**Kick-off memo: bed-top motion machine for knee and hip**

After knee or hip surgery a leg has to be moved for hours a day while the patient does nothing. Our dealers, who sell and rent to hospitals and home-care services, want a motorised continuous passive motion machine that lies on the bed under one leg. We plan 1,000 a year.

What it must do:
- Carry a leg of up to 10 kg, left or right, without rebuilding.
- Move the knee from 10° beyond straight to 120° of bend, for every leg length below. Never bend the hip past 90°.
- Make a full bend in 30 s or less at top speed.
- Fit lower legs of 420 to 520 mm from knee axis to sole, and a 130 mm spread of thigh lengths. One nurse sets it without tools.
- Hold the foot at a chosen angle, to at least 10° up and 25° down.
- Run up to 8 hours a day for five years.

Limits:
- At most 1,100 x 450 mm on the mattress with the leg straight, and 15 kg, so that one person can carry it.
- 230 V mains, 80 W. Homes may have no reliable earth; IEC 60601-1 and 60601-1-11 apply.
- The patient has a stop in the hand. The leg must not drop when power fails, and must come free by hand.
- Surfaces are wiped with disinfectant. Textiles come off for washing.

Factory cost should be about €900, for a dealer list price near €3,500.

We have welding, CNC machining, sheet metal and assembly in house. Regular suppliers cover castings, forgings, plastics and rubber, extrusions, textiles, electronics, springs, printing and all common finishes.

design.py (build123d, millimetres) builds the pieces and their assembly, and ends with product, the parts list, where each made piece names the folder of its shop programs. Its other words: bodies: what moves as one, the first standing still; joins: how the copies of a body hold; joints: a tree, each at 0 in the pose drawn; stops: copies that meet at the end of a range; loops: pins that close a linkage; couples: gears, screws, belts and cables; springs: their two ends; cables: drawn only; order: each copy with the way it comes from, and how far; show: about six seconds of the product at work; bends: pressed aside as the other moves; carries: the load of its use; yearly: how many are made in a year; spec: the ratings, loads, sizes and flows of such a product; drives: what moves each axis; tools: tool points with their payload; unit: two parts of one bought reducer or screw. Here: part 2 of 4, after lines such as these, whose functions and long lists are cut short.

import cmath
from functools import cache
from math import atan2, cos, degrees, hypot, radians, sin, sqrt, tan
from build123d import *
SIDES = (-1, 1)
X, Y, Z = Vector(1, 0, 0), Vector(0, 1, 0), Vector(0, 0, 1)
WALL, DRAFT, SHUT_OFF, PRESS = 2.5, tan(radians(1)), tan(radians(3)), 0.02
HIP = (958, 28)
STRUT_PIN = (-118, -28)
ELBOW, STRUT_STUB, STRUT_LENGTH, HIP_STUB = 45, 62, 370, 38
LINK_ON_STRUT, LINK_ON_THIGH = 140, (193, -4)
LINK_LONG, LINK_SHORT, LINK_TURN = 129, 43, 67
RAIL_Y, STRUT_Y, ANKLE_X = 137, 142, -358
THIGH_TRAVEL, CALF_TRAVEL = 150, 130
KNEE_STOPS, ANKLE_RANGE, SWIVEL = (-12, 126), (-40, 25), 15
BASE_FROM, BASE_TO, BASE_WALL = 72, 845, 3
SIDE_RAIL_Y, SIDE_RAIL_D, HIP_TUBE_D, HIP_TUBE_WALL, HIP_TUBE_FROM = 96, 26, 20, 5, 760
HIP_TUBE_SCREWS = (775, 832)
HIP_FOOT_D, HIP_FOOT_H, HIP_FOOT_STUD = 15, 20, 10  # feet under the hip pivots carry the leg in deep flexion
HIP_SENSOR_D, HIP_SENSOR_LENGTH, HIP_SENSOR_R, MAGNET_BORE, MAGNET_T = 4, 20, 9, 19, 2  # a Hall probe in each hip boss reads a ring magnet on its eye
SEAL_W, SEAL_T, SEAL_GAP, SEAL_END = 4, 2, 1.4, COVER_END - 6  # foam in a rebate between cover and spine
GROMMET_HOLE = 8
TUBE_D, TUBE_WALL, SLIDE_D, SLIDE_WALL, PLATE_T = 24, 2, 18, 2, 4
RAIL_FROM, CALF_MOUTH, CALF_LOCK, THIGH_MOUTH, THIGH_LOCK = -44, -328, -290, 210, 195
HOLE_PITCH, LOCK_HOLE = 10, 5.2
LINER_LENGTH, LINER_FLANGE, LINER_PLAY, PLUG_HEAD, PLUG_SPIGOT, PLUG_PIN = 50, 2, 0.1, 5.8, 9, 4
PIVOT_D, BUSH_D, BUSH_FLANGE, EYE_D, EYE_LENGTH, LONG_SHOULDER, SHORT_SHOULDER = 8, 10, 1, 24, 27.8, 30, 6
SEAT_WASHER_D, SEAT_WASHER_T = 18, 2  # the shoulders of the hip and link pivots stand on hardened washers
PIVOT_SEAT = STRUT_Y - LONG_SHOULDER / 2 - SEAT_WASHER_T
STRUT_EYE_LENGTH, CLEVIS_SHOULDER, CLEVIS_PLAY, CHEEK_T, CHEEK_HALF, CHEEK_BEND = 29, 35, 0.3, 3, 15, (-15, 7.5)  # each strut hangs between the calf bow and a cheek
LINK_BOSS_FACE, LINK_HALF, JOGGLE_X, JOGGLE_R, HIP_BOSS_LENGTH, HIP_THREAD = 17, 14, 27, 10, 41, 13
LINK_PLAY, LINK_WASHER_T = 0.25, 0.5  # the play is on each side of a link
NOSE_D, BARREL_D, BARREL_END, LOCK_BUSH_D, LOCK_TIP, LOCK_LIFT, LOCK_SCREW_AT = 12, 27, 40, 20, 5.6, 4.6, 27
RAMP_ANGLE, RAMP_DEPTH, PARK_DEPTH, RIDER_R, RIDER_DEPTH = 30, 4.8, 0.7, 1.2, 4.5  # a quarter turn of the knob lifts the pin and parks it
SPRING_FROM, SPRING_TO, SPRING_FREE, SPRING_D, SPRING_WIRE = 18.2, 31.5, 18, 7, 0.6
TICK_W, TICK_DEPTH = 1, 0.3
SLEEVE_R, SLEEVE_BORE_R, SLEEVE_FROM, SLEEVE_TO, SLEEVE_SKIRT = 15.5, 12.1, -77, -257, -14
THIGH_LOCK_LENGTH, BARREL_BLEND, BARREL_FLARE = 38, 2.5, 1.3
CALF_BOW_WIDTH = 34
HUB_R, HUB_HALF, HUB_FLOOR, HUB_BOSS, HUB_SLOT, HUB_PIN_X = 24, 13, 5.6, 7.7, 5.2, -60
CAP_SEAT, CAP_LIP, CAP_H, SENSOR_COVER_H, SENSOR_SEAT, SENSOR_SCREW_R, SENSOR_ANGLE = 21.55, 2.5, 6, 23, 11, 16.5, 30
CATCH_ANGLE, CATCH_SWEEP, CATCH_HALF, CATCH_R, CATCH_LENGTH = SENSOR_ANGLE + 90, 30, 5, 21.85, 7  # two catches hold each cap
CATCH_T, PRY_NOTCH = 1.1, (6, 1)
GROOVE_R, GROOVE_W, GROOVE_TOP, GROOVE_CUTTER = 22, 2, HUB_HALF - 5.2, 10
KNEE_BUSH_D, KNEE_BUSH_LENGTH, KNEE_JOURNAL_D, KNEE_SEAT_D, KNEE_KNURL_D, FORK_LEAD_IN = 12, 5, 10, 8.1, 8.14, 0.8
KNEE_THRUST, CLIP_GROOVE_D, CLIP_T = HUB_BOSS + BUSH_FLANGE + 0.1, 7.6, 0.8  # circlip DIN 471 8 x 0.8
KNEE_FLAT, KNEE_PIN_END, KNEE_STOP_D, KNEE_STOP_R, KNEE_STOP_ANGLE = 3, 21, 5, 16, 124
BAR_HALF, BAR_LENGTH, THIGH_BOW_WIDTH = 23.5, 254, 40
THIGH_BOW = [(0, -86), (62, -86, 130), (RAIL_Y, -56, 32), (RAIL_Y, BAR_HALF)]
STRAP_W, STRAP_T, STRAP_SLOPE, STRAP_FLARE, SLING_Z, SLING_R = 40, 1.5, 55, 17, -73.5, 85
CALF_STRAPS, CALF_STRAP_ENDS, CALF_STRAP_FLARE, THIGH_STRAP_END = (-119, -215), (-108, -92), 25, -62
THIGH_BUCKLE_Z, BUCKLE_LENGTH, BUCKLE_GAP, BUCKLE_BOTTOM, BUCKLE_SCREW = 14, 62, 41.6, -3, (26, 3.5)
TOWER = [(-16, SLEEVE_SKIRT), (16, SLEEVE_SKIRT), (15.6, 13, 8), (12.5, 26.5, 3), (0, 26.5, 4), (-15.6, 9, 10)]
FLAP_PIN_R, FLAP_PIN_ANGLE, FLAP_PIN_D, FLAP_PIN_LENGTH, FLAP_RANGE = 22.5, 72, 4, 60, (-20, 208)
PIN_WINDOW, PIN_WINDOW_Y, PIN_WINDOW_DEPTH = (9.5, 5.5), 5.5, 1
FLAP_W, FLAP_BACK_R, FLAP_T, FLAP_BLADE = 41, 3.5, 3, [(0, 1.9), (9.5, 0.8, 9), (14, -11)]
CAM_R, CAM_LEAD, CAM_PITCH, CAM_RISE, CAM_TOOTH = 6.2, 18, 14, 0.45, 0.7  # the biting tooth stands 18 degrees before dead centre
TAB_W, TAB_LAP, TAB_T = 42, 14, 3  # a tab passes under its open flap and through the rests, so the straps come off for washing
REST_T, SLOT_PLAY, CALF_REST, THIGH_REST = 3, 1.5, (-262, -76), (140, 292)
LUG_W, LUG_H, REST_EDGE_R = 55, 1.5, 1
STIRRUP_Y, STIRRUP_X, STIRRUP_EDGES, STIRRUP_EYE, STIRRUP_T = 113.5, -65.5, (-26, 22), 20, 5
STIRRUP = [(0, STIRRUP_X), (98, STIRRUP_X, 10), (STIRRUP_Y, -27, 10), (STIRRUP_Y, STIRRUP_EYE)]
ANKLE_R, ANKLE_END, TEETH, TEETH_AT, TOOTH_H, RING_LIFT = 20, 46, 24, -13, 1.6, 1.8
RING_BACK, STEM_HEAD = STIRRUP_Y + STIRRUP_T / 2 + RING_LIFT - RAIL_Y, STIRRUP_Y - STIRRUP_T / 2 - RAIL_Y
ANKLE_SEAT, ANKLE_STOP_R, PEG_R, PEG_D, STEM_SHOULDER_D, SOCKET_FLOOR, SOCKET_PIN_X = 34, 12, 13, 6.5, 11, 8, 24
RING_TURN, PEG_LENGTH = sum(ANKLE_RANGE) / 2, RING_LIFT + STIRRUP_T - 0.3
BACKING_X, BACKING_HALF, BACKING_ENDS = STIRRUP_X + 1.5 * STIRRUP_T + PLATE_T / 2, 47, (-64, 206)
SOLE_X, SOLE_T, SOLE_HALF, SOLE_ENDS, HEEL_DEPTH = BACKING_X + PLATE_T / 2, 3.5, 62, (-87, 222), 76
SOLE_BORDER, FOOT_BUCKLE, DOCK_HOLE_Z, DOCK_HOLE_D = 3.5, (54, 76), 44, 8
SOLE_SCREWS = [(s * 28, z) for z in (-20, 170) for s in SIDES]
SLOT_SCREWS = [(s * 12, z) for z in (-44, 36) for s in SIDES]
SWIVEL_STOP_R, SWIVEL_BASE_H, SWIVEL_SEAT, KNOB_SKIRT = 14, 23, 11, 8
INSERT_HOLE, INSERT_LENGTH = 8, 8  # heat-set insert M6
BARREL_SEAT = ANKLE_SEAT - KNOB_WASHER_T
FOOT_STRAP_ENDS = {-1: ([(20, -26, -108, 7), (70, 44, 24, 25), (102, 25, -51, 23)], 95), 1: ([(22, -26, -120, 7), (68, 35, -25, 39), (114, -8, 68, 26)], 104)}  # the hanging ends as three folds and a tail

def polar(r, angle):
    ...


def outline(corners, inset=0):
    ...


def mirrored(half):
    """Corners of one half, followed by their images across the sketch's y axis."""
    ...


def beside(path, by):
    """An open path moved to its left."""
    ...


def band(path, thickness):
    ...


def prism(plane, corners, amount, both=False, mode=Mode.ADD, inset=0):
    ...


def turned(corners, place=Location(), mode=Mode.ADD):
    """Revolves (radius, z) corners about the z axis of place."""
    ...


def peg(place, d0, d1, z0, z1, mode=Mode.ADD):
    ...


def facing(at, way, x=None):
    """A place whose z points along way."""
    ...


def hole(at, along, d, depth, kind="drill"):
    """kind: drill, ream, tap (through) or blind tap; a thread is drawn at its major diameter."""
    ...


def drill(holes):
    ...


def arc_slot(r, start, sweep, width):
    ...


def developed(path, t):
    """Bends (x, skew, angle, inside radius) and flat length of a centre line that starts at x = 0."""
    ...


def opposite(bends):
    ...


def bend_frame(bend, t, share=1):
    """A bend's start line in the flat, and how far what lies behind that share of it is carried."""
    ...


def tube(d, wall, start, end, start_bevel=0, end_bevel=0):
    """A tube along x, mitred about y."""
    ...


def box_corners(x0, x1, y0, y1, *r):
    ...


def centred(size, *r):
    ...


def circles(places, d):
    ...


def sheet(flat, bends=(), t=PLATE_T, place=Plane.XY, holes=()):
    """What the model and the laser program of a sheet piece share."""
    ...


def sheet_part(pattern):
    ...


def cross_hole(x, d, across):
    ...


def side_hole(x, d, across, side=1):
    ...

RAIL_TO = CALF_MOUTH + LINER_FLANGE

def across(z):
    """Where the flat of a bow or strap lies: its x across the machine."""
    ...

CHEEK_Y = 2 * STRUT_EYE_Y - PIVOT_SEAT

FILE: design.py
def strut_cheek_pattern():
    """x runs up from the pivot and z outward; the bent end stands square on the calf rail."""
    corner, rail = Vector(CHEEK_BEND[0] - STRUT_PIN[1], 0), Vector(-STRUT_PIN[1], RAIL_Y - CHEEK_Y - CHEEK_T / 2)
    end = rail + (corner - rail).normalized() * TUBE_D / 2
    bends, length = developed([(0, 0), (corner.X, 0, CHEEK_BEND[1]), (end.X, end.Y)], CHEEK_T)
    with BuildSketch() as flat:
        Circle(CHEEK_HALF)
        add(outline(box_corners(0, length, -CHEEK_HALF, CHEEK_HALF)))
    return sheet(flat, bends, CHEEK_T, holes=[hole((0, 0, CHEEK_T), -Z, PIVOT_D, CHEEK_T, "ream")])


def make_strut_cheek():
    return sheet_part(strut_cheek_pattern())


def saddle(r, bottom, length):
    """A half round of radius r along x, on drafted legs."""
    with BuildSketch(Plane.YZ) as section:
        with BuildLine():
            ThreePointArc((r, 0), (0, r), (-r, 0))
            Polyline((-r, 0), (-r + bottom * DRAFT, bottom), (r - bottom * DRAFT, bottom), (r, 0))
        make_face()
    return Pos(-length / 2, 0, 0) * Solid.extrude(section.sketch.face(), X * length)


def wedge(x, length, taper, mode):
    """All across x within that length; it widens upward by taper."""
    prism(Plane.XZ, [(x - length / 2 + 20 * taper, -20), (x + length / 2 - 20 * taper, -20), (x + length / 2 + 40 * taper, 40), (x - length / 2 - 40 * taper, 40)], 30, both=True, mode=mode)


def towers(length, straps, inset=0):
    """The raised parts of a buckle, beside its straps; with an inset, their hollows."""
    with BuildPart() as p:
        prism(Plane.YZ, [(y, z - 2 * inset * (z < 0), *r) for y, z, *r in TOWER], length, both=True, inset=inset)
        wedge(0, length - 2 * inset, -DRAFT, Mode.INTERSECT)
        for x in straps:
            wedge(x, BUCKLE_GAP + 2 * inset, DRAFT, Mode.SUBTRACT)
    return p.part


FLAP_PIN = polar(FLAP_PIN_R, FLAP_PIN_ANGLE)
SLEEVE_LENGTH, SLEEVE_X = SLEEVE_FROM - SLEEVE_TO, (SLEEVE_FROM + SLEEVE_TO) / 2
SLEEVE_STRAPS = [x - SLEEVE_X for x in CALF_STRAPS]


def flap_pin_holes(strap, s):
    """In line through the towers on both sides of a strap."""
    return [hole((s * (strap + x), *FLAP_PIN), X * -s, FLAP_PIN_D, (BUCKLE_LENGTH - BUCKLE_GAP) / 2 + 1) for x in (BUCKLE_LENGTH / 2, 1 - BUCKLE_GAP / 2)]


def pin_windows(length):
    """The oblong recesses round the pins' ends, run out past both ends."""
    floor = length / 2 - FLAP_PIN[1] * DRAFT - PIN_WINDOW_DEPTH
    window = Pos(PIN_WINDOW_Y, FLAP_PIN[1]) * outline(centred(PIN_WINDOW, PIN_WINDOW[1] / 2))
    return [Solid.extrude(Plane.YZ.offset(s * floor) * window, X * s * BUCKLE_LENGTH) for s in SIDES]


SLEEVE_HOLES = [h for s in SIDES for h in flap_pin_holes(max(SLEEVE_STRAPS), s)]
SLEEVE_TOWERS = 2 * max(SLEEVE_STRAPS) + BUCKLE_LENGTH


def clevis_notches():
    """In the inner skirt for the calf bow, in the outer for the cheek."""
    notches = [outline(mirrored([(half + 3, SLEEVE_SKIRT - 1), (half + 2, top)])) for half, top in ((CALF_BOW_WIDTH / 2, 6), (CHEEK_HALF + 1, -2))]
    return [Pos(x, 0, 0) * Solid.extrude(Plane.XZ.offset(-8 * s) * notch, Y * 12 * s) for x in SLEEVE_STRAPS for notch, s in zip(notches, SIDES)]


def make_sleeve(holes=SLEEVE_HOLES):
    with BuildPart() as p:
        add(saddle(SLEEVE_R, SLEEVE_SKIRT, SLEEVE_LENGTH + 4))
        wedge(0, SLEEVE_LENGTH, -DRAFT, Mode.INTERSECT)
        add(towers(SLEEVE_TOWERS, SLEEVE_STRAPS))
        add(towers(SLEEVE_TOWERS, SLEEVE_STRAPS, WALL + 0.3), mode=Mode.SUBTRACT)
        add(pin_windows(SLEEVE_TOWERS), mode=Mode.SUBTRACT)
        add(saddle(SLEEVE_BORE_R, SLEEVE_SKIRT - 1, SLEEVE_LENGTH + 4), mode=Mode.SUBTRACT)
        add(clevis_notches(), mode=Mode.SUBTRACT)  # under the straps
        drill(holes)
    return p.part


BUCKLE_HOLES = flap_pin_holes(0, 1)
BUCKLE_SLOT_TOP = BAR_HALF - THIGH_BUCKLE_Z
BUCKLE_SLOT = mirrored([(PLATE_T / 2 + 0.25, BUCKLE_BOTTOM - 1), (PLATE_T / 2 + 0.05, BUCKLE_SLOT_TOP)])
BUCKLE_PIN_HOLES = [hole((s * BUCKLE_SCREW[0], 16, BUCKLE_SCREW[1]), -Y, 3, 32) for s in SIDES]


def make_buckle(holes=BUCKLE_HOLES + BUCKLE_PIN_HOLES):
    """It straddles the edge of a 4 mm plate."""
    with BuildPart() as p:
        add(towers(BUCKLE_LENGTH, [0]))
        add(saddle(SLEEVE_R, SLEEVE_SKIRT, BUCKLE_LENGTH - 4))
        add(towers(BUCKLE_LENGTH, [0], WALL + 0.3), mode=Mode.SUBTRACT)
        with BuildPart(mode=Mode.SUBTRACT):
            add(saddle(SLEEVE_R - WALL, SLEEVE_SKIRT - 1, BUCKLE_LENGTH))
            wedge(0, BUCKLE_LENGTH - 2 * WALL - 0.6, -DRAFT, Mode.INTERSECT)
        split(bisect_by=Plane.XY.offset(BUCKLE_BOTTOM))
        prism(Plane.YZ, BUCKLE_SLOT, BUCKLE_LENGTH, both=True, mode=Mode.SUBTRACT)
        add(pin_windows(BUCKLE_LENGTH), mode=Mode.SUBTRACT)
        drill(holes)
    return p.part


def cam_teeth():
    """Four saw teeth on a rising spiral, their steep faces toward the strap's free end."""
    corners = []
    for k in range(-2, 2):
        r, angle = CAM_R + k * CAM_RISE, FLAP_PIN_ANGLE + 180 + CAM_LEAD + k * CAM_PITCH
        corners += [polar(r - CAM_RISE - CAM_TOOTH, angle - 0.75 * CAM_PITCH), polar(r, angle)]
    return corners


def make_flap():
    """The pin lies on the x axis. The teeth bite 0.3 into the strap; its pull turns the cam on and closes the gap to 0.35."""
    with BuildPart() as p:
        with BuildSketch(Plane.YZ):
            Circle(FLAP_BACK_R)
            add(outline([(0, 1), polar(FLAP_BACK_R, 195), *cam_teeth(), (3, -2, 3), (7.5, -1), (7.5, 1)]))
            add(outline(band(FLAP_BLADE, FLAP_T)))
            with Locations(FLAP_BLADE[-1]):
                Circle(FLAP_T / 2)
        extrude(amount=FLAP_W / 2, both=True)
        for s in SIDES:
            peg(facing((0, 0, 0), X * s), FLAP_PIN_D + 0.1, FLAP_PIN_D + 0.5, 0, FLAP_W / 2, Mode.SUBTRACT)
    return p.part


def make_strap_tab():
    """The strap ends at x = 0, in the rebate of the underside."""
    with BuildPart() as p:
        prism(Plane.XY, [(-TAB_LAP, -TAB_W / 2, 1), (TAB_W / 2 - 2, -TAB_W / 2, TAB_W / 2), (TAB_W / 2 - 2, TAB_W / 2, TAB_W / 2), (-TAB_LAP, TAB_W / 2, 1)], TAB_T)
        chamfer(p.edges().group_by(Axis.Z)[-1], 0.6)
        prism(Plane.XY, box_corners(-TAB_LAP - 1, 0.3, -TAB_W, TAB_W), STRAP_T, mode=Mode.SUBTRACT)
        with BuildSketch(Plane((-TAB_LAP / 2, 0, 0))):
            with GridLocations(1, 11, 1, 4):
                SlotOverall(8, 1.8)
        extrude(amount=TAB_T, mode=Mode.SUBTRACT)
    return p.part


def barrel(x, side):
    peg(facing((x, 0, 0), Y * side, Z), BARREL_D, BARREL_D - 0.6, 0, BARREL_END)


def barrel_bore(x, side):
    peg(facing((x, 0, 0), Y * side), LOCK_BUSH_D - 0.1, LOCK_BUSH_D + 0.62, 0, BARREL_END, Mode.SUBTRACT)


def lock_screw_hole(x, side):
    return [hole((x - BARREL_D / 2, side * LOCK_SCREW_AT, 0), X, 3.2, 5)]


def lock_saddle(r, flare):
    with BuildSketch(Plane.YZ.offset(RAIL_TO - 30)) as section:
        with BuildLine():
            ThreePointArc((r, 0), (0, r), (-r, 0))
            Polyline((-r, 0), (-r - flare, -50), (r + flare, -50), (r, 0))
        make_face()
    return Solid.extrude(section.sketch.face(), X * (SLEEVE_TO - RAIL_TO + 60))


def make_calf_lock(side, drilled=True):
    """Covers the weld of rail and loop, and carries the plunger."""
    start, end = SLEEVE_TO - 0.5, RAIL_TO
    with BuildPart() as p:
        add(lock_saddle(SLEEVE_R, -0.5))
        prism(Plane.XZ, [(start, 0), (start - 0.4, 20), (end + 0.4, 20), (end, 0), (end + 0.3, -13, 6), (-304, -44, 2), (start - 0.3, SLEEVE_SKIRT, 4)], 20, both=True, mode=Mode.INTERSECT)
        barrel(CALF_LOCK, side)
        fillet(p.edges(Select.NEW), BARREL_BLEND)
        add(lock_saddle(SLEEVE_BORE_R, 0.5), mode=Mode.SUBTRACT)
        barrel_bore(CALF_LOCK, side)
        drill(lock_screw_hole(CALF_LOCK, side) if drilled else [])
    return p.part


def make_calf_lock_near():
    return make_calf_lock(-1)


def make_calf_lock_far():
    return make_calf_lock(1)


THIGH_LOCK_ENDS = (THIGH_MOUTH - THIGH_LOCK_LENGTH, THIGH_MOUTH)


def thigh_lock_bore():
    return Solid.make_cone(TUBE_D / 2 + 0.05, TUBE_D / 2 + 0.4, THIGH_LOCK_LENGTH, Plane.YZ.offset(THIGH_LOCK_ENDS[0]))


def make_thigh_lock(drilled=True):
    start, end = THIGH_LOCK_ENDS
    with BuildPart() as p:
        turned([(0, start), (SLEEVE_R - 1, start), (SLEEVE_R, start + 1), (SLEEVE_R, end - 1), (SLEEVE_R - 1, end), (0, end)], facing((0, 0, 0), X))
        root = BARREL_D / 2 + BARREL_FLARE
        turned([(0, 0), (root, 0), (root - 0.2, TUBE_D / 2), (BARREL_D / 2 - 0.1, LOCK_SCREW_AT - 7, 50), (BARREL_D / 2 - 0.3, BARREL_END), (0, BARREL_END)], facing((THIGH_LOCK, 0, 0), Y, Z))
        add(thigh_lock_bore(), mode=Mode.SUBTRACT)
        barrel_bore(THIGH_LOCK, 1)
        drill(lock_screw_hole(THIGH_LOCK, 1) if drilled else [])
    return p.part


# Turned pieces: (radius, z) profiles. The locks' z is measured from the tube's axis.
BORE_R, SLIDE_R = TUBE_D / 2 - TUBE_WALL, SLIDE_D / 2
LINER_R, SPIGOT_R = BORE_R - 0.08, SLIDE_R - SLIDE_WALL - 0.08  # slip fits; the outer tubes are reamed after welding
COLLAR_TOP = SPRING_FROM + LOCK_LIFT + 0.1
PROFILES = {
    # The lock pin is knurled in its knob, the knee pin in its thigh bar, the ankle stem in its ring; the stem's shoulder draws the ring into the teeth.
    "lock_pin": [(0, LOCK_TIP), (1.9, LOCK_TIP), (2.5, LOCK_TIP + 0.6), (2.5, SLIDE_R), (4.15, SLIDE_R), (4.45, SLIDE_R + 0.3), (4.45, SPRING_FROM - 0.3), (4.15, SPRING_FROM), (2, SPRING_FROM), (2, BARREL_END - 0.4), (1.6, BARREL_END), (0, BARREL_END)],
    "lock_bush": [(4.5, SLIDE_R + 0.3), (NOSE_D / 2 - 0.3, SLIDE_R + 0.3), (NOSE_D / 2, SLIDE_R + 0.6), (NOSE_D / 2, TUBE_D / 2), (LOCK_BUSH_D / 2 - 0.5, TUBE_D / 2), (LOCK_BUSH_D / 2, TUBE_D / 2 + 0.5), (LOCK_BUSH_D / 2, BARREL_END - 0.5), (LOCK_BUSH_D / 2 - 0.5, BARREL_END),
                  (4.5, BARREL_END), (4.5, 34), (2.1, 34), (2.1, SPRING_TO), (3.75, SPRING_TO), (3.75, COLLAR_TOP), (4.5, COLLAR_TOP)],
    "liner": [(SLIDE_R + LINER_PLAY, 0), (TUBE_D / 2, 0), (TUBE_D / 2, LINER_FLANGE), (LINER_R, LINER_FLANGE), (LINER_R, LINER_LENGTH - 1), (LINER_R - 0.3, LINER_LENGTH), (SLIDE_R + LINER_PLAY, LINER_LENGTH)],
    "slide_plug": [(0, -PLUG_HEAD), (BORE_R - 0.6, -PLUG_HEAD), (BORE_R - 0.1, 0.5 - PLUG_HEAD), (BORE_R - 0.1, 0), (SPIGOT_R, 0), (SPIGOT_R, PLUG_SPIGOT - 1), (SPIGOT_R - 0.5, PLUG_SPIGOT), (0, PLUG_SPIGOT)],
    **{name: [(BUSH_D / 2, -half), (EYE_D / 2 - 0.5, -half), (EYE_D / 2, 0.5 - half), (EYE_D / 2, half - 0.5), (EYE_D / 2 - 0.5, half), (BUSH_D / 2, half)] for name, half in (("pivot_eye", EYE_LENGTH / 2), ("strut_eye", STRUT_EYE_LENGTH / 2))},
    "link_boss": [(3, BORE_R + 0.2), (NOSE_D / 2 - 0.3, BORE_R + 0.2), (NOSE_D / 2, BORE_R + 0.5), (NOSE_D / 2, TUBE_D / 2), (9, TUBE_D / 2), (9, LINK_BOSS_FACE - 0.5), (8.5, LINK_BOSS_FACE), (3, LINK_BOSS_FACE)],
    "hip_boss": [(0, -HIP_BOSS_LENGTH), (EYE_D / 2 - 1, -HIP_BOSS_LENGTH), (EYE_D / 2, 1 - HIP_BOSS_LENGTH), (EYE_D / 2, -0.5), (EYE_D / 2 - 0.5, 0), (3, 0), (3, -HIP_THREAD), (2.5, -HIP_THREAD), (2.5, -HIP_THREAD - 3), (0, -HIP_THREAD - 4.5)],
    "knee_pin": [(0, -KNEE_THRUST - 2), (6.5, -KNEE_THRUST - 2), (7, -KNEE_THRUST - 1.5), (7, -KNEE_THRUST), (KNEE_JOURNAL_D / 2, -KNEE_THRUST), (KNEE_JOURNAL_D / 2, -PLATE_T / 2 - 0.3), (KNEE_JOURNAL_D / 2 - 0.3, -PLATE_T / 2),
                 (KNEE_KNURL_D / 2, -PLATE_T / 2), (KNEE_KNURL_D / 2, PLATE_T / 2), (PIVOT_D / 2, PLATE_T / 2 + 0.5), (PIVOT_D / 2, KNEE_THRUST - 0.1), (CLIP_GROOVE_D / 2, KNEE_THRUST - 0.1), (CLIP_GROOVE_D / 2, KNEE_THRUST + CLIP_T),
                 (PIVOT_D / 2, KNEE_THRUST + CLIP_T), (PIVOT_D / 2, KNEE_PIN_END - 0.5), (PIVOT_D / 2 - 0.5, KNEE_PIN_END), (0, KNEE_PIN_END)],
    "ankle_stem": [(0, STEM_HEAD - 2.5), (6, STEM_HEAD - 2.5), (7, STEM_HEAD - 1.5), (7, STEM_HEAD), (STEM_SHOULDER_D / 2, STEM_HEAD), (STEM_SHOULDER_D / 2, RING_BACK), (4, RING_BACK), (4, ANKLE_SEAT - 5), (3, ANKLE_SEAT - 4), (3, ANKLE_SEAT + 7.4), (2.4, ANKLE_SEAT + 8), (0, ANKLE_SEAT + 8)],
}
LINER_HOLES = [hole((BORE_R + 0.5, 0, z), -X, NOSE_D + 0.1, 5) for z in (THIGH_MOUTH - THIGH_LOCK, CALF_LOCK - CALF_MOUTH)]  # the lock bush keys the liner
LOCK_BUSH_HOLES = [hole((-LOCK_BUSH_D / 2, 0, LOCK_SCREW_AT), X, 3, 7, "tap")]
PLUG_HOLES = [hole((0, SLIDE_R, PLUG_PIN), -Y, 3, SLIDE_D)]
HIP_FOOT_SEAT = HIP[1] - HIP_FOOT_H
HIP_BOSS_HOLES = [hole((EYE_D / 2, 0, SIDE_RAIL_Y - PIVOT_SEAT), -X, HIP_FOOT_D + 1, EYE_D / 2 - HIP_FOOT_SEAT), hole((HIP_FOOT_SEAT, 0, SIDE_RAIL_Y - PIVOT_SEAT), -X, 4, HIP_FOOT_STUD + 1.5, "blind tap")]
HIP_SENSOR_HOLES = [[hole((0, s * HIP_SENSOR_R, 0), -Z, HIP_SENSOR_D + 0.1, PIVOT_SEAT - SIDE_RAIL_Y), hole((0, s * EYE_D / 2, SIDE_RAIL_Y - PIVOT_SEAT), Y * -s, 10, EYE_D / 2 - HIP_SENSOR_R + 3)] for s in SIDES]


def turned_part(name, holes=()):
    with BuildPart() as p:
        turned(PROFILES[name])
        drill(holes)
    return p.part


def make_lock_pin():
    return turned_part("lock_pin")


def make_lock_bush():
    """A deep vee across its end is the ramp for the knob; a shallow one at right angles parks it."""
    with BuildPart() as p:
        turned(PROFILES["lock_bush"])
        for plane, depth in ((Plane.XZ, RAMP_DEPTH), (Plane.YZ, PARK_DEPTH)):
            prism(plane, mirrored([(0, BARREL_END - depth), (depth / tan(radians(RAMP_ANGLE)), BARREL_END)]), LOCK_BUSH_D, both=True, mode=Mode.SUBTRACT)
        drill(LOCK_BUSH_HOLES)
    return p.part


def make_liner():
    return turned_part("liner", LINER_HOLES)


def make_slide_plug():
    return turned_part("slide_plug", PLUG_HOLES)


def make_pivot_eye():
    return turned_part("pivot_eye")


def make_strut_eye():
    return turned_part("strut_eye")


def make_link_boss():
    return turned_part("link_boss")


def make_sensor_boss_near():
    """The probe's bore opens into the hip tube, which takes its lead."""
    return turned_part("hip_boss", HIP_BOSS_HOLES + HIP_SENSOR_HOLES[0])


def make_sensor_boss_far():
    return turned_part("hip_boss", HIP_BOSS_HOLES + HIP_SENSOR_HOLES[1])


def make_ankle_stem():
    return turned_part("ankle_stem")


KNEE_FLAT_FROM = SENSOR_SEAT - 0.3


def make_knee_pin():
    with BuildPart() as p:
        turned(PROFILES["knee_pin"])
        prism(Plane.XY.offset(KNEE_FLAT_FROM), box_corners(KNEE_FLAT, 10, -10, 10), 2 * KNEE_PIN_END, mode=Mode.SUBTRACT)
    return p.part


def ring(outer, inner, height):
    with BuildPart() as p:
        turned(box_corners(inner / 2, outer / 2, 0, height))
    return p.part


def make_lock_spring():
    return ring(SPRING_D, SPRING_D - 2 * SPRING_WIRE, SPRING_TO - SPRING_FROM)


def fin(base, height):
    """Cuts a knob's dome away on both sides of the fin, which blends into the disc."""
    for s in SIDES:
        prism(Plane.YZ, [(s * 1.2, base + height + 0.5), (s * 1.5, base, 2.5), (s * ANKLE_R, base), (s * ANKLE_R, base + height + 0.5)], ANKLE_R, both=True, mode=Mode.SUBTRACT)


KNOB_GRIP = 34.3


def make_lock_knob():
    """The rib under its disc rides on the ramp of the lock bush."""
    top, nose, reach = BARREL_END + 2.2, BARREL_END - RIDER_DEPTH, LOCK_BUSH_D / 2 - 0.3
    with BuildPart() as p:
        turned([(3, nose - 1), (reach - 0.1, nose - 1), (reach, BARREL_END + 1), (3, BARREL_END + 1)])
        prism(Plane.YZ, mirrored([(RIDER_R, nose, RIDER_R), (RIDER_R + 0.1, BARREL_END + 1)]), LOCK_BUSH_D, both=True, mode=Mode.INTERSECT)
        turned([(0, BARREL_END), (1.98, BARREL_END), (1.98, KNOB_GRIP), (3.9, KNOB_GRIP), (4, BARREL_END + 0.2), (11.5, BARREL_END + 0.2), (11.4, top - 0.6), (9.5, top + 9, 1.5), (0, top + 9)])
        fin(top, 9)
    return p.part


def make_clamp_knob():
    with BuildPart() as p:
        turned([(0, 11.7), (3.1, 11.7), (3.2, INSERT_LENGTH), (INSERT_HOLE / 2, INSERT_LENGTH), (INSERT_HOLE / 2, 0), (7, 0), (7.2, 11.7), (14.4, 11.7), (14.5, KNOB_SKIRT), (16.8, KNOB_SKIRT), (16.7, 13.4), (13.5, 23, 2), (0, 23)])
        fin(14, 9)
    return p.part


def make_hip_button():
    """Four thin fingers inside its skirt snap under the chamfer of the screw's head; a ring rests on the head."""
    roof = 4.6
    with BuildPart() as p:
        for plane in (Plane.XZ, Plane.YZ):
            with BuildPart():
                turned([(6.5, roof + 0.5), (6.55, 0.85), (6.2, 0.48), (6.2, 0.4), (6.55, 0.1), (7.3, 0.1), (7.35, roof + 0.5)])
                prism(plane, mirrored([(1.9, 0), (2, roof + 0.5)]), EYE_D, both=True, mode=Mode.INTERSECT)
        turned([(0, 5.6), (3.4, 5.6), (3.5, 3), (4.9, 3), (5, roof), (8.5, roof), (8.6, 0.1), (10, 0.1), (9.9, 6, 1), (5, 6.1), (4.9, 7.5, 1), (0, 7.5)])
    return p.part


# ---------------------------------------------------------------- knee, thigh frame and struts

NECK_END = SLEEVE_FROM + 1
SENSOR_SCREWS = [polar(s * SENSOR_SCREW_R, SENSOR_ANGLE) for s in SIDES]
KNEE_STOP = polar(KNEE_STOP_R, KNEE_STOP_ANGLE)

HUB_HOLES = [hole((0, HUB_BOSS, 0), -Y, KNEE_BUSH_D, 2 * HUB_BOSS, "ream"), hole((KNEE_STOP[0], HUB_FLOOR, KNEE_STOP[1]), -Y, KNEE_STOP_D, 2 * HUB_FLOOR), cross_hole(HUB_PIN_X, 4, 2 * SLEEVE_R)]
HUB_ROOM = [(0, -25.5), (10, -25.5), (10.8, RAIL_FROM), (TUBE_D / 2 + 0.15, RAIL_FROM), (TUBE_D / 2 + 0.45, NECK_END), (0, NECK_END)]


def hub_slot():
    with BuildPart() as p:
        prism(Plane.XZ, [(-12.2, 25.5), (-49.3, -25.5), (90, -25.5), (90, 25.5)], 10, both=True)
        flank = [(x, HUB_SLOT / 2 + x * DRAFT * 0.55 + flare) for x, flare in ((-50, 0), (HUB_R - 3, 0), (HUB_R + 1, FORK_LEAD_IN), (90, FORK_LEAD_IN))]
        prism(Plane.XY, [(x, -y) for x, y in flank] + flank[::-1], 30, both=True, mode=Mode.INTERSECT)
    return p.part


def cored_bore(place, d, *ends):
    """A pivot's bore as moulded, before it is reamed."""
    for end in ends:
        peg(place, d - 1, d - 0.3, 0, end, Mode.SUBTRACT)


def catch_grooves():
    """Two under each face; the sketch's y is the hub's z."""
    arcs = [Edge.make_circle(GROOVE_R - GROOVE_CUTTER / 2, start_angle=a - CATCH_SWEEP / 2, end_angle=a + CATCH_SWEEP / 2) for a in (CATCH_ANGLE, CATCH_ANGLE + 180)]
    with BuildSketch() as plan:
        for arc in arcs:
            SlotArc(arc, GROOVE_CUTTER)
    return [Solid.extrude(Plane.XZ.offset(s * GROOVE_TOP) * face, Y * s * GROOVE_W) for s in SIDES for face in plan.sketch.faces()]


def make_knee_hub(machined=True):
    with BuildPart() as p:
        turned([(0, -HUB_HALF), (HUB_R, -HUB_HALF), (HUB_R + 0.25, 0), (HUB_R, HUB_HALF), (0, HUB_HALF)], facing((0, 0, 0), Y))
        peg(facing((0, 0, 0), X), 2 * HUB_HALF - 1, 2 * SLEEVE_R, -15, NECK_END)
        for s in SIDES:
            turned([(0, HUB_BOSS), (9, HUB_BOSS), (9.1, HUB_FLOOR), (CAP_SEAT - 0.08, HUB_FLOOR), (CAP_SEAT, HUB_HALF), (CAP_SEAT, HUB_HALF + 1), (0, HUB_HALF + 1)], facing((0, 0, 0), Y * s), Mode.SUBTRACT)
            for x, z in SENSOR_SCREWS:
                turned([(0, HUB_FLOOR - 1), (2.7, HUB_FLOOR - 1), (2.5, SENSOR_SEAT), (0.9, SENSOR_SEAT), (0.85, HUB_FLOOR - 0.3), (0, HUB_FLOOR - 0.3)], facing((x, 0, z), Y * s))
        turned(HUB_ROOM, facing((0, 0, 0), X), Mode.SUBTRACT)
        add(hub_slot(), mode=Mode.SUBTRACT)
        cored_bore(facing((0, 0, 0), Y), KNEE_BUSH_D, -HUB_BOSS, HUB_BOSS)
        if machined:
            add(catch_grooves(), mode=Mode.SUBTRACT)
            drill(HUB_HOLES)
    return p.part


def knee_cap(height, r, centre):
    """A short lip centres the cap; two free catches on the x axis snap into the hub's grooves. A blade in the notch beside either lifts it over its sloped back."""
    lip, inside, edge = CAP_SEAT - 0.13, 20.2, GROOVE_TOP - HUB_HALF
    turned([(lip - CATCH_T + 0.07, -CATCH_LENGTH), (lip, -CATCH_LENGTH), (CATCH_R, edge - 0.6), (CATCH_R, edge - 0.4), (lip, edge), (lip, 0), (lip - CATCH_T, 0)])
    prism(Plane.YZ, mirrored([(CATCH_HALF - 0.3, -CATCH_LENGTH), (CATCH_HALF, 0)]), HUB_R, both=True, mode=Mode.INTERSECT)
    with BuildPart():
        turned([(inside + 0.1, -CAP_LIP), (lip - 0.3, -CAP_LIP), (lip, 0), (inside, 0)])
        prism(Plane.YZ, mirrored([(CATCH_HALF + 2.2, -CAP_LIP), (CATCH_HALF + 2, 0)]), HUB_R, both=True, mode=Mode.SUBTRACT)
    turned([(inside, 0), (HUB_R, 0), (HUB_R - 0.05, 1.6), (r, height, 1.5), *centre, (min(r - WALL, inside - 0.1), height - WALL)])
    for s in SIDES:
        prism(Plane.YZ.offset(s * GROOVE_R), mirrored([(PRY_NOTCH[0] / 2 + 0.1, 0), (PRY_NOTCH[0] / 2, PRY_NOTCH[1])]), s * WALL, mode=Mode.SUBTRACT)


def make_inner_cap():
    with BuildPart() as p:
        knee_cap(CAP_H, HUB_R - 0.2, [(0, CAP_H), (0, CAP_H - WALL)])
    return p.part


def make_outer_cap():
    with BuildPart() as p:
        knee_cap(CAP_H, HUB_R - 0.2, [(7, CAP_H), (6.8, 2 * CAP_H, 1.5), (0, 2 * CAP_H), (0, 2 * CAP_H - WALL), (4.5, 2 * CAP_H - WALL), (4.7, CAP_H - WALL)])
    return p.part


SENSOR_LEAD_Z = 12
SENSOR_LEAD_WAY = Vector(*polar(1, 123))
SENSOR_COVER_HOLES = [hole(SENSOR_LEAD_WAY * HUB_R + Z * SENSOR_LEAD_Z, -SENSOR_LEAD_WAY, GROMMET_HOLE, 7)]


def make_sensor_cover(holes=SENSOR_COVER_HOLES):
    with BuildPart() as p:
        knee_cap(SENSOR_COVER_H, HUB_R - 2, [(0, SENSOR_COVER_H), (0, SENSOR_COVER_H - WALL)])
        drill(holes)
    return p.part


def thigh_frame_pattern():
    bends, half = developed(THIGH_BOW, PLATE_T)
    axis, inner, bow = half - BAR_HALF, half - 2 * BAR_HALF, THIGH_BOW_WIDTH - BAR_LENGTH
    with BuildSketch() as flat:
        add(outline(mirrored([(half, -BAR_LENGTH, 20), (half, BAR_HALF, BAR_HALF), (inner, BAR_HALF, BAR_HALF), (inner, bow, 4)])))
        for s in SIDES:
            with Locations(Pos(s * axis, 0) * Rot(0, 0, -90)):  # x along the bar
                arc_slot(KNEE_STOP_R, min(s * (KNEE_STOP_ANGLE + a) for a in KNEE_STOPS), KNEE_STOPS[1] - KNEE_STOPS[0], KNEE_STOP_D + 0.4)
    holes = [hole((0, s * (RAIL_Y + PLATE_T / 2), 0), Y * -s, KNEE_SEAT_D, PLATE_T, "ream") for s in SIDES]
    holes += [hole((LINK_ON_THIGH[0], s * (RAIL_Y + PLATE_T / 2), LINK_ON_THIGH[1]), Y * -s, 6.2, PLATE_T) for s in SIDES]
    holes += [hole((LINK_ON_THIGH[0] + k * BUCKLE_SCREW[0], s * (RAIL_Y + PLATE_T / 2), THIGH_BUCKLE_Z + BUCKLE_SCREW[1]), Y * -s, 3.2, PLATE_T) for s in SIDES for k in SIDES]
    return sheet(flat, bends + opposite(bends), place=across(THIGH_BOW[0][1] - PLATE_T / 2), holes=holes)


def make_thigh_frame():
    return sheet_part(thigh_frame_pattern())


LINK_SEATS = (STRUT_Y + LINK_BOSS_FACE + SEAT_WASHER_T, RAIL_Y + PLATE_T / 2 + SEAT_WASHER_T)
LINK_Y, JOGGLE = LINK_SEATS[1] + LINK_PLAY + BUSH_FLANGE, LINK_SEATS[0] - LINK_SEATS[1]


def link_pattern(side):
    """z points outward."""
    bends, long = developed([(0, 0), (JOGGLE_X, 0, JOGGLE_R), (JOGGLE_X + JOGGLE, JOGGLE, JOGGLE_R), (LINK_LONG, JOGGLE)], PLATE_T)
    dx, dy = polar(LINK_SHORT, -side * LINK_TURN)
    with BuildSketch() as flat:
        add(outline(band([(0, 0), (long, 0, 26), (long + dx, dy)], 2 * LINK_HALF)))
        with Locations((0, 0), (long + dx, dy)):
            Circle(LINK_HALF)
    return sheet(flat, bends, holes=[hole(at, -Z, BUSH_D, PLATE_T, "ream") for at in ((0, 0, PLATE_T), (LINK_LONG + dx, dy, JOGGLE + PLATE_T))])


def make_link_near():
    return sheet_part(link_pattern(-1))


def make_link_far():
    return sheet_part(link_pattern(1))


def cope(x):
    return hole((x, EYE_D, 0), -Y, EYE_D, 2 * EYE_D)


def tube_spec(d, wall, start, end, holes, start_bevel=0, end_bevel=0):
    """What the model and the saw list of a tube share."""
    return {"size": (d, wall, start, end, start_bevel, end_bevel), "holes": holes}


def lock_row(first, travel, side, way=1):
    return [side_hole(first + way * k, LOCK_HOLE, SLIDE_D, side) for k in range(0, travel + 1, HOLE_PITCH)]


THIGH_SLIDE_FROM = THIGH_MOUTH - LINER_LENGTH
CALF_SLIDE_TO = CALF_MOUTH + LINER_LENGTH + CALF_TRAVEL
TUBES = {
    "strut_stub": tube_spec(TUBE_D, TUBE_WALL, 0, STRUT_STUB - 5, [cope(STRUT_STUB)], start_bevel=-ELBOW / 2),
    "hip_stub": tube_spec(SLIDE_D, SLIDE_WALL, 0, HIP_STUB - 9, [cope(HIP_STUB)], start_bevel=-ELBOW / 2),
    "hip_tube": tube_spec(HIP_TUBE_D, HIP_TUBE_WALL, HIP_TUBE_FROM, HIP[0] - 8, [cope(HIP[0]), *(hole((x, 0, -HIP_TUBE_D / 2), Z, 5, 6, "tap") for x in HIP_TUBE_SCREWS)]),
    "calf_slide": tube_spec(SLIDE_D, SLIDE_WALL, ANKLE_X + SOCKET_FLOOR, CALF_SLIDE_TO, [*lock_row(CALF_LOCK, CALF_TRAVEL, 1), *(cross_hole(x, 3, SLIDE_D) for x in (ANKLE_X + SOCKET_PIN_X, CALF_SLIDE_TO - PLUG_PIN))]),
    **{f"strut_tube_{name}": tube_spec(TUBE_D, TUBE_WALL, 0, THIGH_MOUTH - LINER_FLANGE, [side_hole(x, NOSE_D + 0.1, TUBE_D, s) for x in (LINK_ON_STRUT, THIGH_LOCK)], start_bevel=ELBOW / 2) for name, s in (("near", -1), ("far", 1))},
    **{f"thigh_slide_{name}": tube_spec(SLIDE_D, SLIDE_WALL, THIGH_SLIDE_FROM, STRUT_LENGTH, [*lock_row(THIGH_LOCK, THIGH_TRAVEL, s), cross_hole(THIGH_SLIDE_FROM + PLUG_PIN, 3, SLIDE_D)], end_bevel=ELBOW / 2) for name, s in (("near", -1), ("far", 1))},
}


def tube_part(name):
    with BuildPart() as p:
        tube(*TUBES[name]["size"])
        drill(TUBES[name]["holes"])
    return p.part


def make_strut_stub():
    return tube_part("strut_stub")


def make_hip_stub():
    return tube_part("hip_stub")


def make_hip_tube():
    return tube_part("hip_tube")


CALF_TICKS = [CALF_MOUTH + k for k in range(0, CALF_TRAVEL + 1, HOLE_PITCH)]


def make_calf_slide():
    """The length is read at the rail's mouth; the scale is engraved on two sides, so that one piece serves left and right."""
    with BuildPart() as p:
        add(tube_part("calf_slide"))
        with Locations([(x - TICK_W / 2, 0, s * SLIDE_R) for x in CALF_TICKS for s in SIDES]):
            Box(TICK_W, SLIDE_D, 2 * TICK_DEPTH, mode=Mode.SUBTRACT)
    return p.part


def make_strut_tube_near():
    return tube_part("strut_tube_near")


def make_strut_tube_far():
    return tube_part("strut_tube_far")


def make_thigh_slide_near():
    return tube_part("thigh_slide_near")


def make_thigh_slide_far():
    return tube_part("thigh_slide_far")


# ---------------------------------------------------------------- straps and rests

def wrap(centre, start, end):
    """The corner that rounds a strap over a saddle between two angles."""
    r = SLEEVE_R + STRAP_T / 2
    dx, dy = polar(r / cos(radians(start - end) / 2), (start + end) / 2)
    return centre[0] + dx, centre[1] + dy, r


def sling(saddle_z, flare=STRAP_FLARE):
    top = wrap((RAIL_Y, saddle_z), 90 + STRAP_SLOPE, flare)
    return [(0, SLING_Z), (top[0] - (top[1] - SLING_Z) / tan(radians(STRAP_SLOPE)), SLING_Z, SLING_R), top]


def hanging(saddle_z, flare, z, *r):
    path = sling(saddle_z, flare)
    return path + [(path[-1][0] + (path[-1][1] - z) * tan(radians(flare)), z, *r)]


def strap_pattern(ends, place):
    """ends: the bends and the length toward -x and toward +x."""
    (left, back), (right, front) = ends
    with BuildSketch() as flat:
        add(outline(box_corners(-back, front, -STRAP_W / 2, STRAP_W / 2)))
    pattern = sheet(flat, right + opposite(left), STRAP_T, place)
    pattern["tabs"] = []
    for bends, end in ((opposite(left), -back), (right, front)):
        carried = place.location
        for bend in bends:
            carried *= bend_frame(bend, STRAP_T)[1]
        pattern["tabs"].append(carried * Pos(end, 0, 0) * Rot(0, 0, 180 * (end < 0)))
    return pattern


def calf_strap_pattern():
    path = hanging(0, CALF_STRAP_FLARE, -24, 30)
    return strap_pattern([developed(path + [(path[-1][0] + 1, z)], STRAP_T) for z in CALF_STRAP_ENDS], across(SLING_Z - STRAP_T / 2))


def thigh_strap_pattern():
    return strap_pattern([developed(hanging(THIGH_BUCKLE_Z, STRAP_FLARE, THIGH_STRAP_END), STRAP_T)] * 2, across(SLING_Z - STRAP_T / 2))


INSTEP_X = 0


def foot_strap_pattern():
    """The path is drawn in (y, -x)."""
    over = wrap((FOOT_BUCKLE[0], -BACKING_X), -8, 80)
    dx, dy = polar(21, 170)
    path = [(0, -INSTEP_X), (over[0] - (over[1] + INSTEP_X) * tan(radians(8)), -INSTEP_X, 38), over, (over[0] + dx, over[1] + dy)]
    bends, length = developed(path, STRAP_T)
    ends = [(bends + [(length + x, *rest) for x, *rest in FOOT_STRAP_ENDS[s][0]], length + FOOT_STRAP_ENDS[s][0][-1][0] + FOOT_STRAP_ENDS[s][1]) for s in SIDES]
    return strap_pattern(ends, Plane((INSTEP_X + STRAP_T / 2, 0, FOOT_BUCKLE[1]), x_dir=Y, z_dir=-X))


def make_calf_strap():
    return sheet_part(calf_strap_pattern())


def make_thigh_strap():
    return sheet_part(thigh_strap_pattern())


def make_foot_strap():
    return sheet_part(foot_strap_pattern())


def rest_path(saddle_z, rim_z, lip=16):
    """The middle of a rest's wall, which lies in its straps."""
    _, corner, _ = beside(sling(saddle_z), (STRAP_T + REST_T) / 2)
    rim = corner[0] + (rim_z - corner[1]) / tan(radians(STRAP_SLOPE))
    return mirrored([corner, (rim, rim_z, 6), (rim + lip, rim_z)][::-1])[::-1]


def rest(path, ends, scoops, straps):
    rim, edge = path[-2][0], path[-1][0]
    prism(Plane.YZ.offset(ends[0]), band(path, REST_T), ends[1] - ends[0])
    with BuildSketch(Plane.XY.offset(SLING_Z - 5)) as plan:
        with BuildLine():
            for end, scoop, s in zip(ends, scoops, SIDES):
                Spline((end - s * 14, -edge - 1), (end - s * 2, -rim + 6), (end - s * scoop * 0.55, -rim / 2), (end - s * scoop, 0), (end - s * scoop * 0.55, rim / 2), (end - s * 2, rim - 6), (end - s * 14, edge + 1))
            for s in SIDES:
                Line((ends[0] + 14, s * (edge + 1)), (ends[1] - 14, s * (edge + 1)))
        make_face()
    extrude(plan.sketch, 100, dir=Z, mode=Mode.INTERSECT)
    fillet([e for face in faces().filter_by(GeomType.EXTRUSION) for e in face.edges() if abs(e.center().Y) < edge - 1], REST_EDGE_R)
    for x in straps:
        for s in SIDES:
            prism(Plane((x, s * (rim + edge + 1.5) / 2, path[-1][1])), centred((LUG_W, edge - rim - 5.5), 3), REST_T / 2 + LUG_H)
            prism(Plane((x, s * (rim + 2.6), path[-1][1])), centred((STRAP_W + 2 * SLOT_PLAY, 8.4), 1), 12, both=True, mode=Mode.SUBTRACT)


CALF_REST_PATH, THIGH_REST_PATH = rest_path(0, -16), rest_path(THIGH_BUCKLE_Z, -8)


def make_calf_rest():
    with BuildPart() as p:
        rest(CALF_REST_PATH, CALF_REST, (4, 22), CALF_STRAPS)
    return p.part


def make_thigh_rest():
    with BuildPart() as p:
        rest(THIGH_REST_PATH, THIGH_REST, (26, 4), LINK_ON_THIGH[:1])
    return p.part


# ---------------------------------------------------------------- foot unit

def face_teeth(way):
    """Cuts the gaps between radial teeth that point along way * z, one of them on the x axis."""
    step = 360 / TEETH
    corners = ((0, way * TOOTH_H / 2), (step / 2, -way * TOOTH_H / 2), (step, way * TOOTH_H / 2))
    gap = Solid.make_loft([Wire.make_polygon([(*polar(r, a), TEETH_AT + z) for a, z in corners]) for r in (ANKLE_R - 4.5, ANKLE_R + 1)], ruled=True)
    gaps = [Rot(0, 0, k * step) * gap for k in range(TEETH)]
    for half in (gaps[::2], gaps[1::2]):
        add(half, mode=Mode.SUBTRACT)


SOCKET_END = CALF_MOUTH - ANKLE_X
ANKLE_HOLES = [hole((0, 0, BARREL_SEAT), -Z, PIVOT_D + 0.1, BARREL_SEAT - TEETH_AT, "ream"), hole((SOCKET_PIN_X, 12, 0), -Y, 3, 24)]
ANKLE_ROOM = [(0, SOCKET_FLOOR), (SLIDE_D / 2 + 0.1, SOCKET_FLOOR), (SLIDE_D / 2 + 0.3, SOCKET_END), (0, SOCKET_END)]


def make_ankle_barrel(holes=ANKLE_HOLES):
    """z points outward, x along the calf slide."""
    tips = TEETH_AT - TOOTH_H / 2 + 0.2
    with BuildPart() as p:
        turned([(0, TEETH_AT + 1), (6.8, TEETH_AT + 1), (7, -1.25), (17.2, -1.25), (17.4, tips), (ANKLE_R, tips), (ANKLE_R + 0.2, 0), (ANKLE_R - 0.3, ANKLE_END - 0.8), (ANKLE_R - 1, ANKLE_END), (17.5, ANKLE_END), (17, 1.25), (7.2, 1.25), (6.8, BARREL_SEAT), (0, BARREL_SEAT)])
        face_teeth(-1)
        peg(facing((0, 0, 0), X), 23, 23, 5, SOCKET_END)
        peg(Pos(-ANKLE_STOP_R, 0, 0), 6.6, 7, TEETH_AT + 1, 0)
        turned(ANKLE_ROOM, facing((0, 0, 0), X), Mode.SUBTRACT)
        cored_bore(Location(), PIVOT_D, TEETH_AT, BARREL_SEAT)
        peg(Pos(-ANKLE_STOP_R, 0, TEETH_AT), 3, 3, 0, 11, Mode.SUBTRACT)
        drill(holes)
    return p.part


RING_FLOOR = RING_BACK + 3.6


def make_ankle_ring():
    tips, sweep = TEETH_AT + TOOTH_H / 2 - 0.2, ANKLE_RANGE[1] - ANKLE_RANGE[0]
    with BuildPart() as p:
        turned([(3.98, RING_BACK), (ANKLE_R + 0.1, RING_BACK), (ANKLE_R, tips), (17.4, tips), (17.3, RING_FLOOR), (7, RING_FLOOR), (6.9, TEETH_AT), (3.98, TEETH_AT)])
        face_teeth(1)
        for s in SIDES:
            peg(Pos(0, s * PEG_R, RING_BACK), PEG_D, PEG_D - 0.1, 0, -PEG_LENGTH)
            peg(Pos(0, s * PEG_R, RING_BACK), 2.4, 2.6, 1, -PEG_LENGTH, Mode.SUBTRACT)
        with BuildSketch(Plane.XY.offset(RING_BACK)):
            SlotArc(Edge.make_circle(ANKLE_STOP_R, start_angle=180 - sweep / 2, end_angle=180 + sweep / 2), 3.2)
        extrude(amount=5, mode=Mode.SUBTRACT)
    return p.part


def stirrup_pattern():
    bends, half = developed(STIRRUP, STIRRUP_T)
    lower, upper = ([(bends[0][0] + 8, edge, 20), (bends[1][0] - 5, s * STIRRUP_EYE, 20), (half, s * STIRRUP_EYE, STIRRUP_EYE)] for edge, s in zip(STIRRUP_EDGES, SIDES))
    with BuildSketch() as flat:
        add(outline(mirrored([(26, STIRRUP_EDGES[0] - 6, 6), (42, STIRRUP_EDGES[0], 6), *lower, *upper[::-1]])))
        arc_slot(SWIVEL_STOP_R, 270 - SWIVEL, 2 * SWIVEL, 4.2)
    holes = [hole((STIRRUP_X - STIRRUP_T / 2, 0, 0), X, 6.2, STIRRUP_T)]
    for s in SIDES:
        pegs = [polar(k * PEG_R, 90 + RING_TURN) for k in SIDES]
        holes += [hole((x, s * (STIRRUP_Y + STIRRUP_T / 2), z), Y * -s, d, STIRRUP_T) for (x, z), d in [((0, 0), STEM_SHOULDER_D + 0.2), *((at, PEG_D + 0.2) for at in pegs)]]
    return sheet(flat, bends + opposite(bends), STIRRUP_T, Plane.YZ.offset(STIRRUP_X - STIRRUP_T / 2), holes)


def make_stirrup():
    return sheet_part(stirrup_pattern())


def make_swivel_base():
    with BuildPart() as p:
        turned([(3.35, 0), (6, 0), (5.9, SWIVEL_SEAT - WALL), (20.3, SWIVEL_SEAT - WALL), (20.5, 0), (23, 0), (22.8, SWIVEL_SEAT, 1.5), (19.8, SWIVEL_SEAT), (19.5, SWIVEL_BASE_H, 0.8), (17.4, SWIVEL_BASE_H), (17.2, SWIVEL_SEAT), (3.2, SWIVEL_SEAT)])
    return p.part


def slotted_plate_pattern():
    face = STIRRUP_X + STIRRUP_T / 2
    with BuildSketch() as flat:
        add(outline(box_corners(-22, 22, -62, 54, 20)))
        with Locations([(y, -4) for y, _ in SLOT_SCREWS[:2]]):
            SlotOverall(96, 4.5, rotation=90, mode=Mode.SUBTRACT)
        with Locations((0, -42)):
            SlotOverall(26, 4.5, rotation=90, mode=Mode.SUBTRACT)
        circles([(0, DOCK_HOLE_Z)], DOCK_HOLE_D)
    return sheet(flat, t=STIRRUP_T, place=Plane.YZ.offset(face), holes=[hole((face, 0, 0), X, 6, STIRRUP_T, "tap"), hole((face, 0, -SWIVEL_STOP_R), X, 4, STIRRUP_T)])


def make_slotted_plate():
    return sheet_part(slotted_plate_pattern())


BUCKLE_SPAN, BACKING_EAR = (FOOT_BUCKLE[1] - BUCKLE_LENGTH / 2, FOOT_BUCKLE[1] + BUCKLE_LENGTH / 2), FOOT_BUCKLE[0] + BUCKLE_SLOT_TOP


def backing_outline(grow=0):
    (heel, toe), (low, high), half, ear = BACKING_ENDS, BUCKLE_SPAN, BACKING_HALF + grow, BACKING_EAR + grow
    return outline(mirrored([(half - 8, heel - grow, 34 + grow), (half, low - grow, 1), (ear, low - grow, 1), (ear, high + grow, 1), (half, high + grow, 1), (half, toe + grow, 22 + grow)]))


def backing_pattern():
    face = BACKING_X - PLATE_T / 2
    with BuildSketch() as flat:
        add(backing_outline())
        circles([(0, DOCK_HOLE_Z)], DOCK_HOLE_D)
        SlotOverall(24, 12, rotation=90, mode=Mode.SUBTRACT)  # room for the swivel screw's head
    holes = [hole((face, y, z), X, 4, PLATE_T, "tap") for y, z in SOLE_SCREWS + SLOT_SCREWS]
    holes += [hole((face, s * (FOOT_BUCKLE[0] + BUCKLE_SCREW[1]), FOOT_BUCKLE[1] + k * BUCKLE_SCREW[0]), X, 3.2, PLATE_T) for s in SIDES for k in SIDES]
    return sheet(flat, place=Plane.YZ.offset(face), holes=holes)


def make_backing():
    return sheet_part(backing_pattern())


def sole_plan(z, inset):
    half, (heel, toe) = SOLE_HALF - inset, SOLE_ENDS
    return Plane.XY.offset(z) * outline(mirrored([(half - 14, heel + inset, 44 - inset), (half, BUCKLE_SPAN[1], 200), (half, toe - inset, 32 - inset)]))


def sole_shell(inset):
    """Its border reaches down round the backing."""
    shell = Solid.make_loft([sole_plan(inset + z, inset - 2 * z * DRAFT).outer_wire() for z in (-SOLE_BORDER, HEEL_DEPTH)], ruled=True)
    seat = Solid.make_loft([Pos(0, 0, inset + z) * backing_outline(inset + 0.5 - z * SHUT_OFF).outer_wire() for z in (-SOLE_BORDER - 1, 0)], ruled=True)
    return shell - seat


def buckle_notches():
    edge, half = FOOT_BUCKLE[0] + BUCKLE_BOTTOM - 1, BUCKLE_LENGTH / 2 + 1
    corners = [(edge - h * SHUT_OFF, FOOT_BUCKLE[1] + k * (half + h * SHUT_OFF), h - SOLE_BORDER - 1) for k, h in ((-1, 0), (1, 0), (1, 35), (-1, 35))]
    return [Solid.extrude(Face(Wire.make_polygon([(s * x, y, z) for x, y, z in corners])), X * s * 40) for s in SIDES]


SOLE_RIM = [(SOLE_ENDS[0] - 5, HEEL_DEPTH - 1), (SOLE_ENDS[0] + 6, HEEL_DEPTH - 1, 8), (SOLE_ENDS[0] + 38, 52, 20), (-24, 12, 15), (BUCKLE_SPAN[0] - 4, 7), (BUCKLE_SPAN[1] + 1, 7), (BUCKLE_SPAN[1] + 3, 22, 3),
            (SOLE_ENDS[1] - 34, 22, 20), (SOLE_ENDS[1] - 10, 7, 8), (SOLE_ENDS[1] + 5, 7)]


def make_sole():
    """The back lies on z = 0, y points to the toes; side flanges and heel cup stand up from it."""
    with BuildPart() as p:
        add(sole_shell(0))
        add(sole_shell(SOLE_T), mode=Mode.SUBTRACT)
        prism(Plane.YZ, [(SOLE_RIM[0][0], -SOLE_BORDER), *SOLE_RIM, (SOLE_RIM[-1][0], -SOLE_BORDER)], 2 * SOLE_HALF, both=True, mode=Mode.INTERSECT)
        add(buckle_notches(), mode=Mode.SUBTRACT)
        for at in SOLE_SCREWS:
            turned([(0, 0), (2.25, 0), (2.25, SOLE_T - 2.25), (4.5, SOLE_T), (0, SOLE_T)], Pos(*at, 0), Mode.SUBTRACT)
        for at in SLOT_SCREWS:  # room for the tips of the backing screws
            peg(Pos(*at, 0), 6, 5.6, 0, 1.6, Mode.SUBTRACT)
    return p.part


# ---------------------------------------------------------------- bought parts

def hex_socket(across_flats, top, depth):
    prism(Plane.XY.offset(top), [polar(across_flats / sqrt(3), 60 * k) for k in range(6)], -depth, mode=Mode.SUBTRACT)


def shank(d, length):
    return [(0, -length), (0.39 * d, -length), (d / 2, 0.12 * d - length), (d / 2, 0)]


@cache
def make_button_screw(d, length):
    head, height = {3: (5.7, 1.65), 4: (7.6, 2.2), 5: (9.5, 2.75), 6: (10.5, 3.3)}[d]
    with BuildPart() as p:
        turned([*shank(d, length), (head / 2, 0), (head / 2, 0.15 * height), (0.42 * head, 0.55 * height), (0.22 * head, height), (0, height)])
        hex_socket(0.62 * d, height, 0.6 * height)
    return p.part


def make_sunk_screw(d, length):
    with BuildPart() as p:
        turned([*shank(d, length)[:-1], (d / 2, -0.62 * d), (1.12 * d, 0), (0, 0)])
        hex_socket(0.62 * d, 0, 0.45 * d)
    return p.part


@cache
def make_set_screw(d, length):
    with BuildPart() as p:
        turned([*shank(d, length), (0, 0)])
        hex_socket(d / 2, 0, d / 2)
    return p.part


@cache
def make_tapping_screw(d, length):
    with BuildPart() as p:
        turned([(0, -length), (0.1 * d, -length), (d / 2, 0.8 * d - length), (d / 2, 0), (0.95 * d, 0), (0.95 * d, 0.48 * d), (0.62 * d, 0.83 * d), (0, 0.83 * d)])
        for size in ((d, d / 5), (d / 5, d)):
            prism(Plane.XY.offset(0.83 * d), centred(size), -0.4 * d, mode=Mode.SUBTRACT)
    return p.part


def make_shoulder_screw(shoulder, thread):
    """The shoulder's seat lies on z = 0."""
    with BuildPart() as p:
        turned([*shank(6, thread), (PIVOT_D / 2 - 0.02, 0), (PIVOT_D / 2 - 0.02, shoulder), (5.7, shoulder), (6.5, shoulder + 0.8), (6.5, shoulder + 2.6), (6.1, shoulder + 3), (0, shoulder + 3)])
        hex_socket(4, shoulder + 3, 2.5)
    return p.part


def make_nut(height, collar=0, d=6, across_flats=10):
    with BuildPart() as p:
        prism(Plane.XY, [polar(across_flats / sqrt(3), 60 * k) for k in range(6)], height)
        if collar:
            peg(Location(), 9.4, 8, height, height + collar)
        drill([hole((0, 0, 0), Z, d, height + collar)])
    return p.part


@cache
def make_dowel(d, length):
    with BuildPart() as p:
        turned([(0, 0), (0.4 * d, 0), (d / 2, 0.1 * d), (d / 2, length - 0.1 * d), (0.4 * d, length), (0, length)])
    return p.part


@cache
def make_spring_pin(d, length):
    with BuildPart() as p:
        add(make_dowel(d, length))
        drill([hole((0, 0, 0), Z, 0.6 * d, length)])
    return p.part


def make_flanged_bush(length, bore=PIVOT_D, outside=BUSH_D):
    r, flange = bore / 2 + 0.02, outside / 2 + 2.5
    with BuildPart() as p:
        turned([(r, 0), (flange, 0), (flange, BUSH_FLANGE), (outside / 2, BUSH_FLANGE), (outside / 2, BUSH_FLANGE + length - 0.5), (outside / 2 - 0.3, BUSH_FLANGE + length), (r, BUSH_FLANGE + length)])
    return p.part


def make_circlip():
    with BuildPart() as p:
        with BuildSketch():
            Circle(CLIP_GROOVE_D / 2 + 1.5)
            add(outline(box_corners(-7, -3, -3.2, 3.2, 1.2)))
            Circle(CLIP_GROOVE_D / 2, mode=Mode.SUBTRACT)
            add(outline(box_corners(-8, 0, -0.5, 0.5)), mode=Mode.SUBTRACT)
            circles([(-5.5, s * 1.9) for s in SIDES], 1.2)
        extrude(amount=CLIP_T)
    return p.part


def revolved(*corners):
    with BuildPart() as p:
        turned(corners)
    return p.part


def make_grommet(wall):
    r = GROMMET_HOLE / 2
    return revolved((2.1, -1.5), (r + 1.5, -1.5), (r + 1.5, 0), (r, 0), (r, wall), (r + 0.7, wall), (r - 0.5, wall + 2), (2.1, wall + 2))


def make_strain_relief():
    r = GROMMET_HOLE / 2
    ribs = [(r + 0.6 - k * 0.3 - groove, 9 + 4 * k + z) for k in range(6) for z, groove in ((0, 0), (2.5, 0), (2.5, 0.8), (4, 0.8))]
    return revolved((2.05, -4.5), (r + 1, -4.5), (r + 1, -3.2), (r, -3.2), (r, 0.4), (r + 3, 0.4), *ribs, (2.05, 33))


def make_hip_foot():
    return revolved(*shank(4, HIP_FOOT_STUD), (HIP_FOOT_D / 2, 0), (HIP_FOOT_D / 2, HIP_FOOT_H, 1), (0, HIP_FOOT_H))


def make_cover_seal():
    with BuildPart() as p:
        prism(Plane.XY, box_corners(BASE_FROM, SEAL_END, -SEAL_W / 2, SEAL_W / 2), SEAL_T)
    return p.part
